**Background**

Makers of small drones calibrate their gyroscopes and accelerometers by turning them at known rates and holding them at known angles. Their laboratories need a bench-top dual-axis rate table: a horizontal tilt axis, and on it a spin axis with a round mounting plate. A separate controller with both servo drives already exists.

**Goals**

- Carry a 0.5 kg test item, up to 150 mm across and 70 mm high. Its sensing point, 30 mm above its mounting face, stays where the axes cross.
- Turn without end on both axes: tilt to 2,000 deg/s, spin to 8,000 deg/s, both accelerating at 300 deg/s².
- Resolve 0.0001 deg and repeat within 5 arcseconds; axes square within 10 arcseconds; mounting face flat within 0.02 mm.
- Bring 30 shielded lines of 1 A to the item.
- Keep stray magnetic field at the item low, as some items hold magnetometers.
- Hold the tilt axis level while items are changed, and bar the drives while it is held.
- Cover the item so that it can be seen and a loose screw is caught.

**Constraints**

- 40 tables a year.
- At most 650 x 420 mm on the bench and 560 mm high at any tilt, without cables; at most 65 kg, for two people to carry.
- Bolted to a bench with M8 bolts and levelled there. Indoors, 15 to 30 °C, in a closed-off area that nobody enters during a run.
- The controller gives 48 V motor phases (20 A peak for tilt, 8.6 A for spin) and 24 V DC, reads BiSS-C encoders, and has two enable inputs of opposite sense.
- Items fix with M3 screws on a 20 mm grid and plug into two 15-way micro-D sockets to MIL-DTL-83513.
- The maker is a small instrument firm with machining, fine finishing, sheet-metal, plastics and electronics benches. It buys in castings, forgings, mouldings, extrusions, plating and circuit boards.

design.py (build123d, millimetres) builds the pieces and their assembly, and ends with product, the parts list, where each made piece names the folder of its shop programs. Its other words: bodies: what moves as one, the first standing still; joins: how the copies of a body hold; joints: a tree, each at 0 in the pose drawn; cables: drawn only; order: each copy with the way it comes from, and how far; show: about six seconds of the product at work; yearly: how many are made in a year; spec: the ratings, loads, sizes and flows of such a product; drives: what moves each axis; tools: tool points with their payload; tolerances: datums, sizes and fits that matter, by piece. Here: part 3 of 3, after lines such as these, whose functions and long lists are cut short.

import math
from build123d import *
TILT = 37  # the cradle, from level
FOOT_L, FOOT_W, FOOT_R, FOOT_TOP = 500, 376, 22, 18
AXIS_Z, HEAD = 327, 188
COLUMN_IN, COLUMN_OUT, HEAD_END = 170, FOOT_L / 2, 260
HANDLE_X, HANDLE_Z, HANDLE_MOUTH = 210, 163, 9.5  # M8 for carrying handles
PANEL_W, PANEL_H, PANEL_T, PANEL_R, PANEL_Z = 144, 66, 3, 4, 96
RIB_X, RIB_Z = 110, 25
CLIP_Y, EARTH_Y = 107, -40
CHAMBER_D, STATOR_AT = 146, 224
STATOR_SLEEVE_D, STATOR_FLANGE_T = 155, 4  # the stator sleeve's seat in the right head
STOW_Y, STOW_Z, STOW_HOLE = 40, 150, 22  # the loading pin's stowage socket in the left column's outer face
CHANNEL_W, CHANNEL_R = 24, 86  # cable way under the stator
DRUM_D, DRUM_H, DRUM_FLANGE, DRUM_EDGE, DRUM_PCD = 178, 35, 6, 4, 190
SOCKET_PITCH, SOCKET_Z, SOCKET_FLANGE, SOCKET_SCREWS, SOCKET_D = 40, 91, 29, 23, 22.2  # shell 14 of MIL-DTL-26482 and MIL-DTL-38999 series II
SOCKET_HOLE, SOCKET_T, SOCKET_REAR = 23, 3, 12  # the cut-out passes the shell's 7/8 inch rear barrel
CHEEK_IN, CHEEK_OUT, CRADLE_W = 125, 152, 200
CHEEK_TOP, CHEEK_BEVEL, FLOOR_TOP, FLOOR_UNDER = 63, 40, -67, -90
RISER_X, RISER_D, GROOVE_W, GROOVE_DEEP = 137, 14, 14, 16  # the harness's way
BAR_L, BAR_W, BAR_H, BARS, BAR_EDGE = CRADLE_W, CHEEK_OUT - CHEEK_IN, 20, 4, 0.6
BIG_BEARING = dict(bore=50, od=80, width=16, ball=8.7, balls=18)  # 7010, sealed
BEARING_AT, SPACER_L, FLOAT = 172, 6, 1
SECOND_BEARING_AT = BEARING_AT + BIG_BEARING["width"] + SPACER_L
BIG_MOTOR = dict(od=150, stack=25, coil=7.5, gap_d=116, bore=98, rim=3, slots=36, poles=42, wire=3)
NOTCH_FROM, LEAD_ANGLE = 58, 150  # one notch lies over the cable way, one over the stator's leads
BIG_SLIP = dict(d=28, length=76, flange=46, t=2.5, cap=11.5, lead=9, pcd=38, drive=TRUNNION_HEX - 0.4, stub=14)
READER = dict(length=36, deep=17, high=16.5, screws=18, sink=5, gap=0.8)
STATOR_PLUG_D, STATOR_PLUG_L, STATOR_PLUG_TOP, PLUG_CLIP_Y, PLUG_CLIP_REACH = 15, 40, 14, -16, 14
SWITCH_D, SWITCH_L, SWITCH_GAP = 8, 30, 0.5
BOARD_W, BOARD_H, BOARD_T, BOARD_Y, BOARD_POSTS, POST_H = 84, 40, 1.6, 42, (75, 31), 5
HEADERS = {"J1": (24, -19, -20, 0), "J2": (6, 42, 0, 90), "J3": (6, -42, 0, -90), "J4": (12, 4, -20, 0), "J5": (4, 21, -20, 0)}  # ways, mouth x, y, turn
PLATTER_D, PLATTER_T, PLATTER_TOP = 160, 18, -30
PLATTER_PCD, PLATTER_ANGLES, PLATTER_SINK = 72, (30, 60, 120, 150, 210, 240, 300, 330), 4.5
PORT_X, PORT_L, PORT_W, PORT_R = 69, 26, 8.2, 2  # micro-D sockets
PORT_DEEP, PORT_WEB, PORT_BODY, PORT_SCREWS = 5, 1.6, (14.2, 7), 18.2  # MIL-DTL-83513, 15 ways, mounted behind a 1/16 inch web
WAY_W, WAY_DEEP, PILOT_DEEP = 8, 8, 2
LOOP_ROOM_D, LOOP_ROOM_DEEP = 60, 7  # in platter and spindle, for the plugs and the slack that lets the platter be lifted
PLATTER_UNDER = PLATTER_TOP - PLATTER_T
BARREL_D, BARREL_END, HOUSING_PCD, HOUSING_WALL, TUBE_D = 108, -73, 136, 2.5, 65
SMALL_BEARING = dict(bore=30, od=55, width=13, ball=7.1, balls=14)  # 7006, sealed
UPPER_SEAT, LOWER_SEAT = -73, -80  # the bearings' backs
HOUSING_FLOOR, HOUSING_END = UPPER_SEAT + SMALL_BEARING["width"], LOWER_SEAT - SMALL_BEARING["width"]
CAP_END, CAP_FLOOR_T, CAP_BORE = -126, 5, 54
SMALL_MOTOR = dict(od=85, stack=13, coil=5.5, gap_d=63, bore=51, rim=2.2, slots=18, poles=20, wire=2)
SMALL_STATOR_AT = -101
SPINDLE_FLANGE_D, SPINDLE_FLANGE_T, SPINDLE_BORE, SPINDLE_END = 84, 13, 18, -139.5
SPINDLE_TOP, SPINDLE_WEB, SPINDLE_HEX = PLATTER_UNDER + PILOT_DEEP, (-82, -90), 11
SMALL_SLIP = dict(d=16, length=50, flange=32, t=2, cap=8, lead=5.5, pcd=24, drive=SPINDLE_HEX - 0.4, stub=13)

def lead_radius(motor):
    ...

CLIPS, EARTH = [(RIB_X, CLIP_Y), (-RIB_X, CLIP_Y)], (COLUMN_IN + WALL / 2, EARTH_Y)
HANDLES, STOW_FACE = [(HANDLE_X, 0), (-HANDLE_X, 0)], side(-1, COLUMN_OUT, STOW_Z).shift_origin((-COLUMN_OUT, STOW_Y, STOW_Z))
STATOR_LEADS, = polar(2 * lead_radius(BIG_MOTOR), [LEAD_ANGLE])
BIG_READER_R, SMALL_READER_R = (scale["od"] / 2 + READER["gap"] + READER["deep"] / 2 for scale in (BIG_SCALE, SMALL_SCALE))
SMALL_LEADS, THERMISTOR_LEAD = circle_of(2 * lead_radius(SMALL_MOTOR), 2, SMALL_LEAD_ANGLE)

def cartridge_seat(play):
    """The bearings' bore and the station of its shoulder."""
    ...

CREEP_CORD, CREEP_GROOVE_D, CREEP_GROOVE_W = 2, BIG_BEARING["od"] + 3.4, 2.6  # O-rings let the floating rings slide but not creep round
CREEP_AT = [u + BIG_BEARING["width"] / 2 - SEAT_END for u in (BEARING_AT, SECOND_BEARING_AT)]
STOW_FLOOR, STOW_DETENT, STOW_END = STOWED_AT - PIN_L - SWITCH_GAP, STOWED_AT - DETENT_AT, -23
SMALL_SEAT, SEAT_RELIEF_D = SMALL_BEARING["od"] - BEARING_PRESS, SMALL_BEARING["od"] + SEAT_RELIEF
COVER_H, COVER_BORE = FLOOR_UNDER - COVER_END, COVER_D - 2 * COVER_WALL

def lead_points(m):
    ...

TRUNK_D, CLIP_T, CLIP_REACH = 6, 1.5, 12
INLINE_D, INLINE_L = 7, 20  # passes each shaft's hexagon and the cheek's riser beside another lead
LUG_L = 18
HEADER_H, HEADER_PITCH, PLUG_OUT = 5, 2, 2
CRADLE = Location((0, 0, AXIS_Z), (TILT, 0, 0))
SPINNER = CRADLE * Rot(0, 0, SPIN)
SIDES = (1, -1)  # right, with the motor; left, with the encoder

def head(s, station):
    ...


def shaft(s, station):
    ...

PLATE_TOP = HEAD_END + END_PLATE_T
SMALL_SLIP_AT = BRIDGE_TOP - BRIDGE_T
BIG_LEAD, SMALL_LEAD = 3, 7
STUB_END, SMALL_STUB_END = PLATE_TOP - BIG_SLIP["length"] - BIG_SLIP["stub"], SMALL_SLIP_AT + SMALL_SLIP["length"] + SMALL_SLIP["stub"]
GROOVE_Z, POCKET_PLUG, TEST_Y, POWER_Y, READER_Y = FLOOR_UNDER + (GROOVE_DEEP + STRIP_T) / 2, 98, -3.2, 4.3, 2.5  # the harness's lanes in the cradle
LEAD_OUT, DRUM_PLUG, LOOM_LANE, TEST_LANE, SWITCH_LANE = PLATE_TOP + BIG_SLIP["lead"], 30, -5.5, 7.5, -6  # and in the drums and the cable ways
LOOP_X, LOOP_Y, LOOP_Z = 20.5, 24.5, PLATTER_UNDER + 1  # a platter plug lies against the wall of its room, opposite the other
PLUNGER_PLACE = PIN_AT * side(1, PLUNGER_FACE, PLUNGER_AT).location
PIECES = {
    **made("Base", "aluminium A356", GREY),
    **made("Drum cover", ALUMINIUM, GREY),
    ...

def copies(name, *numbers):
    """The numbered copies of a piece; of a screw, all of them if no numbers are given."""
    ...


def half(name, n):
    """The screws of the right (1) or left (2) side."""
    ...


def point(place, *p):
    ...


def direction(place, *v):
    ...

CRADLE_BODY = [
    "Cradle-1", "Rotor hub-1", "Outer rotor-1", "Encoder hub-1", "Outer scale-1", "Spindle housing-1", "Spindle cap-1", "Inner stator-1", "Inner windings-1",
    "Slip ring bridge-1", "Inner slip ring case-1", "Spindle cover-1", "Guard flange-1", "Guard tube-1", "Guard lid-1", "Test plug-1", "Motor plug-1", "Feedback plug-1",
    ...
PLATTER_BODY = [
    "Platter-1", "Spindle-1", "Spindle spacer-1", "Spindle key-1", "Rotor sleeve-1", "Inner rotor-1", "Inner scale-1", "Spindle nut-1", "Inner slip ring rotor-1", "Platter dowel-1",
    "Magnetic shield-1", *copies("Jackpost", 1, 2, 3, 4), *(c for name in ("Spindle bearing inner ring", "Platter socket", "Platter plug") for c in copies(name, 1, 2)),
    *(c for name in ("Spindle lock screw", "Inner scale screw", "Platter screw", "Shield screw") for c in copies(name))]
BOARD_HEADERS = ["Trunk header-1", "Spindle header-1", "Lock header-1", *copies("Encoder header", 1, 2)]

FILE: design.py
JOINS = [
    ["Lock bush-1", "Base-1", "press"], ["Plunger ball-1", "Stowage socket-1", "snap"], ["Stator plug-1", "Plug clip-1", "clamp"],
    ["Outer stator-1", "Stator sleeve-1", "glue"], ["Outer rotor-1", "Rotor hub-1", "glue"],
    ["Inner stator-1", "Spindle cap-1", "glue"], ["Inner rotor-1", "Rotor sleeve-1", "glue"],
    ["Guard tube-1", "Guard flange-1", "glue"], ["Guard lid-1", "Guard tube-1", "glue"], ["Platter dowel-1", "Spindle-1", "press"],
    *([f"Spindle bearing outer ring-{n}", "Spindle housing-1", "press"] for n in (1, 2)),
    *([f"Plate dowel-{n}", "Base-1", "press"] for n in (1, 2)),
    *([f"Trunnion dowel-{n}", f"Trunnion-{n}", "press"] for n in (1, 2)),
    *([f"Knob-{n}", f"Knob stud-{n}", "press"] for n in (1, 2)),  # bought as one, the knob moulded on its stud
    # an O-ring is only squeezed in its groove, and the outer ring still slides through it
    *([f"Creep ring-{n}", other, "press"] for n in (1, 2) for other in (f"Trunnion bearing outer ring-{n}", "Floating cartridge-1")),
    *([name, "Feedback board-1", "solder"] for name in BOARD_HEADERS),
]

# Order of assembly
ABOVE, BELOW = direction(CRADLE, 0, 0, 1), direction(CRADLE, 0, 0, -1)
OUT = {1: [1, 0, 0], 2: [-1, 0, 0]}


def put(names, way=None, travel=40):
    return {"put": [names] if isinstance(names, str) else names, **({"from": way, "travel": travel} if way else {})}


def bearing(name, k):
    return [f"{name} bearing {part}-{k}" for part in ("outer ring", "balls", "inner ring")]


def cartridge_steps(n, housing, hub):
    out, s = OUT[n], SIDES[n - 1]
    return [put(housing), *([put(copies("Creep ring", 1, 2), out, 60)] if s > 0 else []), put(bearing("Trunnion", 2 * n - 1), out, 60), put([f"Inner spacer-{n}", f"Outer spacer-{n}"], out), put(bearing("Trunnion", 2 * n), out),
            put(f"Bearing retainer-{n}", out), put(half("Retainer screw", n), out), put(f"@trunnion {n}", OUT[3 - n], 110),
            {"put": [f"Trunnion key-{n}"], "path": [direction(shaft(s, 0), 5, 0, 0), direction(shaft(s, 0), 0, 0, 50)]}, put(hub, out, 60), put(f"Trunnion nut-{n}", out),
            put(half("Trunnion lock screw", n), out)]


ORDER = [
    put("Base-1"), put(copies("Jacking screw"), [0, 0, 1]), put([*copies("Cable clip", 1, 2), "Earth lug-1"], [0, 0, -1]), put(copies("Clip screw", 1, 2, 3), [0, 0, -1]),
    put("Lock bush-1", OUT[2], 120), *(put(f"Plate dowel-{n}", OUT[n]) for n in (1, 2)),
    # the panel's looms and the switch's lead are drawn up the columns with their plugs while the heads are still empty
    {"group": "panel", "steps": [put("Connector plate-1"), put(["Power receptacle-1", "Feedback receptacle-1", "Test receptacle-1"], OUT[1]), put(copies("Receptacle screw"), OUT[1])]},
    put("@panel", OUT[1]), put(copies("Panel screw"), OUT[1]),
    {"group": "stowage", "steps": [put("Stowage socket-1"), put("Lock switch-1", OUT[1]), put("Switch nut-1", OUT[1])]},
    put("@stowage", OUT[2], 70), put(copies("Stowage screw"), OUT[2]),
    # each shaft takes its dowel while it is bare, with its flange on the anvil, so that no bearing carries the press's force
    *({"group": f"trunnion {n}", "steps": [put(f"Trunnion-{n}"), put(f"Trunnion dowel-{n}", OUT[3 - n])]} for n in (1, 2)),
    {"group": "spindle shaft", "steps": [put("Spindle-1"), put("Platter dowel-1", ABOVE)]},
    {"group": "motor side", "steps": cartridge_steps(1, "Floating cartridge-1", "Rotor hub-1")},
    {"group": "encoder side", "steps": [*cartridge_steps(2, "Fixed cartridge-1", "Encoder hub-1"), put("Outer scale-1", OUT[2]), put(copies("Scale screw"), OUT[2])]},
    put("Cradle-1", [0, 0, 1], 260),  # on packing blocks until both trunnions are in
    put("@motor side", OUT[1], 130), put(half("Cartridge screw", 1), OUT[1], 100), put("@encoder side", OUT[2], 130), put(half("Cartridge screw", 2), OUT[2], 100),
    *(put(half("Trunnion screw", n), OUT[3 - n], 50) for n in (1, 2)),
    {"group": "tilt motor", "steps": [put("Stator sleeve-1"), put(["Outer stator-1", "Outer windings-1", "Outer rotor-1"], OUT[2], 70)]}, put("@tilt motor", OUT[1], 70),
    # the read heads' screws are tightened last, on a shim that goes in through each window
    {"group": "read head plate", "steps": [put("End plate-2"), put(copies("Outer read head", 1, 2), OUT[1]), put(copies("Outer head screw"), OUT[2])]},
    put("End plate-1", OUT[1]), put("@read head plate", OUT[2]),
    *(step for n in (1, 2) for step in (put(half("End plate screw", n), OUT[n]), put([f"Outer slip ring case-{n}", f"Outer slip ring rotor-{n}"], OUT[n], 100),
                                        put(half("Outer slip ring screw", n), OUT[n]))),
    {"group": "board", "steps": [put("Feedback board-1"), put(BOARD_HEADERS, OUT[2])]},
    put(copies("Board post", 1, 2, 3, 4), OUT[2]), put("@board", OUT[2]), put(copies("Board screw"), OUT[2]),
    # each pair's halves come on their own leads and are mated in the open
    {"group": "stator plug", "steps": [put("Stator plug-1"), put("Plug clip-1", [0, 0, -1])]}, put("@stator plug", OUT[1]), put("Clip screw-4", OUT[1]),
    put(["Test plug-2", "Motor plug-2"], OUT[1]),
    {"group": "spin motor", "steps": [put("Spindle cap-1"), put(["Inner stator-1", "Inner windings-1", "Inner rotor-1"], ABOVE, 70)]},
    {"group": "spindle", "steps": [
        put("Spindle housing-1"), put(bearing("Spindle", 1), ABOVE), put("@spindle shaft", ABOVE, 110), put("Spindle spacer-1", BELOW, 80),
        put(bearing("Spindle", 2), BELOW, 80), put("Spindle key-1", direction(SPINNER, 1, 0, 0), 10), put("Rotor sleeve-1", BELOW, 60), put("Spindle nut-1", BELOW),
        put(copies("Spindle lock screw"), BELOW), put("@spin motor", BELOW, 80), put(copies("Cap screw"), ABOVE), put("Inner scale-1", BELOW), put(copies("Inner scale screw"), BELOW),
        put(copies("Inner read head", 1, 2), BELOW), put(copies("Inner head screw"), BELOW), put(copies("Bridge post", 1, 2), BELOW), put("Slip ring bridge-1", BELOW),
        put(copies("Bridge screw"), BELOW), put(["Inner slip ring case-1", "Inner slip ring rotor-1"], BELOW, 80), put(copies("Inner slip ring screw"), BELOW)]},
    put("@spindle", ABOVE, 230), put(copies("Housing screw"), ABOVE), put(["Test plug-1", "Motor plug-1", "Feedback plug-1"], BELOW),
    # before the hubs are closed, the axes' squareness is measured, and its last arcseconds are trimmed within the spigots' play
    *(step for n in (1, 2) for step in (put(f"Hub cover-{n}", OUT[3 - n]), put(half("Hub cover screw", n), OUT[3 - n]))),
    put(copies("Cable strip", 1, 2), BELOW), put(copies("Strip screw"), BELOW), put("Spindle cover-1", BELOW, 70), put(copies("Spindle cover screw"), BELOW, 90),
    {"group": "platter", "steps": [put("Platter-1"), put(copies("Platter socket", 1, 2), BELOW), put(copies("Jackpost", 1, 2, 3, 4), ABOVE),
                                   put("Magnetic shield-1", BELOW), put(copies("Shield screw"), BELOW)]},
    put(copies("Platter plug", 1, 2), ABOVE), put("@platter", ABOVE, 130), put(copies("Platter screw"), ABOVE), put(copies("Guard peg"), ABOVE),
    {"group": "guard", "steps": [put("Guard flange-1"), put("Guard tube-1", ABOVE), put("Guard lid-1", ABOVE)]},
    put("@guard", ABOVE, 150), *(put([f"Knob stud-{n}", f"Knob-{n}"], ABOVE) for n in (1, 2)),
    *(step for k in range(BARS) for step in (put(copies("Weight bar", 2 * k + 1, 2 * k + 2), ABOVE), put(copies("Weight screw", *range(4 * k + 1, 4 * k + 5)), ABOVE))),
    *(step for n in (1, 2) for step in (put(f"Drum cover-{n}", OUT[n]), put(half("Drum screw", n), OUT[n]))),
    {"group": "pin", "steps": [put("Loading pin-1"), put(["Plunger body-1", "Plunger ball-1"], direction(PLUNGER_PLACE, 0, 0, 1), 20)]}, put("@pin", OUT[2]),
]


def cable(body, frame, d, finish, *corners):
    """A cable along straight runs between corners in the frame, bent to three diameters and a little more."""
    run = [Vector(point(frame, *c)) for c in corners]
    ways = [(b - a).normalized() for a, b in zip(run, run[1:])]
    through = [(run[0], ways[0])]
    for corner, before, after in zip(run[1:], ways, ways[1:]):
        angle, radius = math.radians(before.get_angle(after)), 3.1 * d
        back, inward = radius * math.tan(angle / 2), (after - before).normalized()
        through += [(corner - before * back, before), (corner + inward * radius * (1 / math.cos(angle / 2) - 1), (before + after).normalized()), (corner + after * back, after)]
    through.append((run[-1], ways[-1]))
    return {"d": d, "finish": finish, "through": [[body, [round(v, 2) for v in p], [round(v, 4) for v in way]] for p, way in through]}


# Supply, all from the controller's case, which holds the mains fuse and both drives. Its stop button cuts them, and so does the lock switch: they are
# enabled only while its RUN output carries 24 V and its STOP output none, so a pin that isn't stowed, a broken wire or a pulled plug bars them.
# The door lock of the closed-off area acts on the same two lines, at the controller.
#   48 V, outer drive, 8 A rated and 20 A peak: the power receptacle's large contacts, 1.5 mm2 cores, stator plug, outer stator; its thermistor takes two small contacts
#   48 V, inner drive, 2.9 A rated and 8.6 A peak: two small contacts a phase, motor plug, right slip ring's heavy ways (the fourth for the screen), motor plug, inner stator
#   24 V, 0.3 A: feedback receptacle, trunk, board J1; fused there for the lock switch (J5), and stepped down to 5 V, 1 A, for two outer read heads (J2, J3)
#     and two inner ones (J4), whose ten wires share the left slip ring and the feedback plug with the inner stator's thermistor
#   30 test ways of 1 A, and a screen way for each 15: test receptacle, test plug, right slip ring, right cheek, test plug, inner slip ring, two platter plugs, two platter sockets
#   earth: the power receptacle's fourth large contact to the lug on a bare spot of the casting
# The slack that lets the connector plate or the stowage socket be drawn out lies in the columns and is left off
GROUND = Location()
POWER, SIGNAL, TEST = "orange plastic", "grey plastic", "blue plastic"
REAR = COLUMN_OUT - PANEL_T - SOCKET_REAR  # the receptacles' rear; their crimp contacts come out with a tool
WAY_R = (STATOR_SLEEVE_D / 2 + CHANNEL_R) / 2  # under the stator's sleeve
WAY_Z, LOOM_U, SLIP_U, SWITCH_U = AXIS_Z - WAY_R, 212, 219, 196  # and the lanes in the columns
COIL_TOP, COIL_END = STATOR_AT + BIG_MOTOR["stack"] + BIG_MOTOR["coil"], SMALL_STATOR_AT - SMALL_MOTOR["stack"] - SMALL_MOTOR["coil"]
SKIRT_R, CAPSULE_Z, READER_Z = (BARREL_D + COVER_BORE) / 4, SMALL_SLIP_AT - SMALL_SLIP["lead"], CAP_END - READER["high"] / 2
PLUG_U = PLATE_TOP + POST_H + BOARD_T + HEADER_H / 2
PLUG_Y, TRUNK_Y, TRUNK_Z = BOARD_Y - BOARD_H / 2 - PLUG_OUT, CLIP_Y - CLIP_REACH, RIB_Z - CLIP_T - TRUNK_D / 2
RIGHT, LEFT = head(1, 0), head(-1, 0)
(MOTOR_X, MOTOR_Y), (THERMISTOR_X, THERMISTOR_Y) = ((x, -y) for x, y in (SMALL_LEADS, THERMISTOR_LEAD))
LOOP_LOW, WAY_MIDDLE = SPINDLE_TOP - LOOP_ROOM_DEEP + 2.5, PLATTER_UNDER + WAY_DEEP / 2 + 0.5


def stator_lead(d, finish, across, start, u):
    """From the outer windings through the end plate's notch to the stator plug."""
    x, y, _ = point(Rot(0, 0, LEAD_ANGLE), lead_radius(BIG_MOTOR), across, 0)
    return cable("base", RIGHT, d, finish, (x, y, start), (x, y, u), (x, STATOR_PLUG_TOP, u))


def down_the_column(lane, u, socket, z):
    """From the right drum along the cable way to a receptacle."""
    return [(LEAD_OUT, lane, WAY_Z), (u, lane, WAY_Z), (u, lane, 200), (u, socket, 140), (u, socket, z), (REAR, socket, z)]


def up_to_the_board(lane, u, header_y):
    """From the left column along the cable way to a header."""
    return [(-u, lane, WAY_Z), (-PLUG_U, lane, WAY_Z), (-PLUG_U, lane, AXIS_Z - 52), (-PLUG_U, header_y, AXIS_Z - 18), (-PLUG_U, header_y, AXIS_Z + PLUG_Y)]


def harness(s, y, z):
    """From a plug in the floor's pocket along the groove to z in the spindle cover."""
    return [(s * POCKET_PLUG, y, GROOVE_Z), (s * SKIRT_R, y, GROOVE_Z), (s * SKIRT_R, y, z)]


CABLES = [
    *(stator_lead(BIG_MOTOR["wire"], POWER, across, COIL_TOP + BIG_LEAD, LEAD_OUT) for _, across in lead_points(BIG_MOTOR)),
    stator_lead(2, SIGNAL, -9.5, COIL_TOP, LEAD_OUT + 3),
    cable("base", GROUND, 6, POWER, (LEAD_OUT, STATOR_LEADS[0], AXIS_Z + STATOR_PLUG_TOP - STATOR_PLUG_L), (LEAD_OUT, STATOR_LEADS[0], AXIS_Z - 42),
          *down_the_column(LOOM_LANE, LOOM_U, -SOCKET_PITCH, SOCKET_Z)),

    *(run for d, finish, y, socket, z in ((4, POWER, 0, -SOCKET_PITCH, SOCKET_Z + 6), (5, TEST, TEST_LANE, SOCKET_PITCH, SOCKET_Z)) for run in (
        cable("base", RIGHT, d, finish, (y, -math.sqrt(BIG_SLIP["d"] ** 2 / 4 - y ** 2), LEAD_OUT), (y, -DRUM_PLUG, LEAD_OUT)),
        cable("base", GROUND, d, finish, (LEAD_OUT, y, AXIS_Z - DRUM_PLUG - INLINE_L), *down_the_column(y, SLIP_U, socket, z)))),
    cable("base", GROUND, 3, "green plastic", (REAR, EARTH_Y, SOCKET_Z - 6), (HANDLE_X, EARTH_Y, SOCKET_Z - 6), (HANDLE_X, EARTH_Y, RIB_Z - 2.5), (EARTH[0] + LUG_L, EARTH_Y, RIB_Z - 2.5)),
    cable("base", GROUND, TRUNK_D, SIGNAL, (REAR, 0, SOCKET_Z - 2), (HANDLE_X, 0, SOCKET_Z - 2), (HANDLE_X, 0, TRUNK_Z), (HANDLE_X - 20, 50, TRUNK_Z), (RIB_X + 35, TRUNK_Y, TRUNK_Z),
          (-RIB_X - 35, TRUNK_Y, TRUNK_Z), (20 - HANDLE_X, 50, TRUNK_Z), (-HANDLE_X, 0, TRUNK_Z), *up_to_the_board(0, HANDLE_X, 4 - HEADERS["J1"][1])),
    *(cable("base", LEFT, 2.8, SIGNAL, (s * BIG_READER_R, 0, HEAD_END), (s * BIG_READER_R, 0, PLUG_U), (s * BIG_READER_R, BOARD_Y, PLUG_U), (s * (BOARD_W / 2 + PLUG_OUT), BOARD_Y, PLUG_U)) for s in SIDES),
    cable("base", LEFT, 4, SIGNAL, (HEADERS["J4"][1], math.sqrt(BIG_SLIP["d"] ** 2 / 4 - HEADERS["J4"][1] ** 2), PLUG_U), (HEADERS["J4"][1], PLUG_Y, PLUG_U)),
    cable("base", GROUND, 3, SIGNAL, point(STOW_FACE.location, 0, 0, STOW_FLOOR - SWITCH_L), (1 - SWITCH_U, STOW_Y, STOW_Z), (1 - SWITCH_U, SWITCH_LANE, 200),
          *up_to_the_board(SWITCH_LANE, SWITCH_U + 3, -HEADERS["J5"][1])),
    *(cable("cradle", CRADLE, d, finish, (s * STUB_END, y, 0), (s * RISER_X, y, 0), (s * RISER_X, y, GROOVE_Z), (s * (POCKET_PLUG + INLINE_L), y, GROOVE_Z))
      for s, d, finish, y in ((1, 5, TEST, TEST_Y), (1, 3.6, POWER, POWER_Y), (-1, 4, SIGNAL, 0))),
    cable("cradle", CRADLE, 5, TEST, *harness(1, TEST_Y, CAPSULE_Z), (SMALL_SLIP["d"] / 2, 0, CAPSULE_Z)),
    cable("cradle", CRADLE, 3.6, POWER, *harness(1, POWER_Y, CAP_END - 12), (MOTOR_X, MOTOR_Y, CAP_END - 12), (MOTOR_X, MOTOR_Y, COIL_END - SMALL_LEAD)),
    *(cable("cradle", CRADLE, 2.8, SIGNAL, *harness(-1, s * READER_Y, READER_Z), (-40, s * 44, READER_Z), (0, s * 57, READER_Z), (0, s * (SMALL_READER_R + READER["deep"] / 2), READER_Z))
      for s in SIDES),
    cable("cradle", CRADLE, 1.5, SIGNAL, *harness(-1, 0, CAP_END - 3), (THERMISTOR_X, THERMISTOR_Y, CAP_END - 3), (THERMISTOR_X, THERMISTOR_Y, COIL_END)),
    *(run for turn in (Rot(), Rot(0, 0, 180)) for run in (
        cable("platter", SPINNER * turn, 3, TEST, (1.6, 0, SMALL_STUB_END), (1.6, 0, LOOP_LOW), (LOOP_X, 0, LOOP_LOW), (LOOP_X, LOOP_Y, LOOP_Z), (INLINE_L / 2, LOOP_Y, LOOP_Z)),
        cable("platter", SPINNER * turn, 3, TEST, (-INLINE_L / 2, LOOP_Y, LOOP_Z), (-LOOP_X, LOOP_Y, LOOP_Z), (-LOOP_X, 0, WAY_MIDDLE), (PORT_BODY[1] / 2 - 0.2 - PORT_X, 0, WAY_MIDDLE)))),
]


def band(d, size, *stations):
    return {"features": [{"at": [0, 0, z], "d": d, "size": size} for z in stations]}


# Seats for P4 bearings (js4 on the shafts, H5 or closer in the housings), and the platter's face, flat and parallel to its seat within 0.01
TOLERANCES = {
    "Floating cartridge": band(cartridge_seat(FLOAT)[0], [0, 0.008], CREEP_AT[0] - CREEP_GROOVE_W, *(z + CREEP_GROOVE_W for z in CREEP_AT)),
    "Fixed cartridge": band(BIG_BEARING["od"], "H5", 0),
    "Trunnion": band(BIG_BEARING["bore"], [-0.0035, 0.0035], SECOND_BEARING_AT - CHEEK_OUT),
    "Spindle": band(SMALL_BEARING["bore"], [-0.003, 0.003], SPINDLE_TOP - UPPER_SEAT),
    "Spindle housing": band(SMALL_SEAT, [-0.005, 0.003], (HOUSING_FLOOR + UPPER_SEAT) / 2 - FLOOR_TOP, (LOWER_SEAT + HOUSING_END) / 2 - FLOOR_TOP),
    "Platter": {"datums": [[0, -PLATTER_PCD / 2, PILOT_DEEP], [0, -SPINDLE_FLANGE_D / 2, PILOT_DEEP / 2]],  # seat and pilot
                "features": [{"at": [0, 0, PLATTER_T], "place": 0.005, "ra": 0.4}]},
}

product = {
    "name": "Two-axis high-speed rate table",
    "yearly": 40,
    "pieces": PIECES,
    "bodies": {"base": ["Base-1"], "cradle": CRADLE_BODY, "platter": PLATTER_BODY},
    "joins": JOINS,
    "tolerances": TOLERANCES,
    "joints": [{"name": "tilt", "type": "hinge", "on": "base", "moves": "cradle", "at": [0, 0, AXIS_Z], "axis": [1, 0, 0]},
               {"name": "spin", "type": "hinge", "on": "cradle", "moves": "platter", "at": [0, 0, AXIS_Z], "axis": ABOVE}],
    "drives": [{"joint": "tilt", "by": ["Outer stator-1", "Outer rotor-1"], "rated": 8, "peak": 20, "speed": 2000, "brake": False},
               {"joint": "spin", "by": ["Inner stator-1", "Inner rotor-1"], "rated": 0.8, "peak": 2.4, "speed": 8000, "brake": False}],
    "tools": [{"on": "Platter-1", "at": point(CRADLE, 0, 0, PLATTER_TOP), "payload_kg": 0.5}],
    "cables": CABLES,
    "order": ORDER,
    "show": [{"move": {"tilt": -TILT}, "seconds": 0.7}, {"move": {"spin": 360}, "seconds": 1.2},
             {"move": {"tilt": 90 - TILT, "spin": 450}, "seconds": 0.9}, {"move": {"tilt": 180 - TILT, "spin": 540}, "seconds": 0.9},
             {"move": {"tilt": 360, "spin": 1800}, "seconds": 2.6}],
    "spec": {"grams": 55000,
             "size": [2 * (HEAD_END + DRUM_H), FOOT_W, None], "volts": 48,
             # both drives' peak torque, and each weight stack's pull at full rate
             "loads": [{"joint": "tilt", "newton_metres": 20}, {"joint": "spin", "newton_metres": 2.4},
                       *({"on": name, "newtons": 420, "way": ABOVE} for name in copies("Weight bar", 2 * BARS - 1, 2 * BARS))]},
}
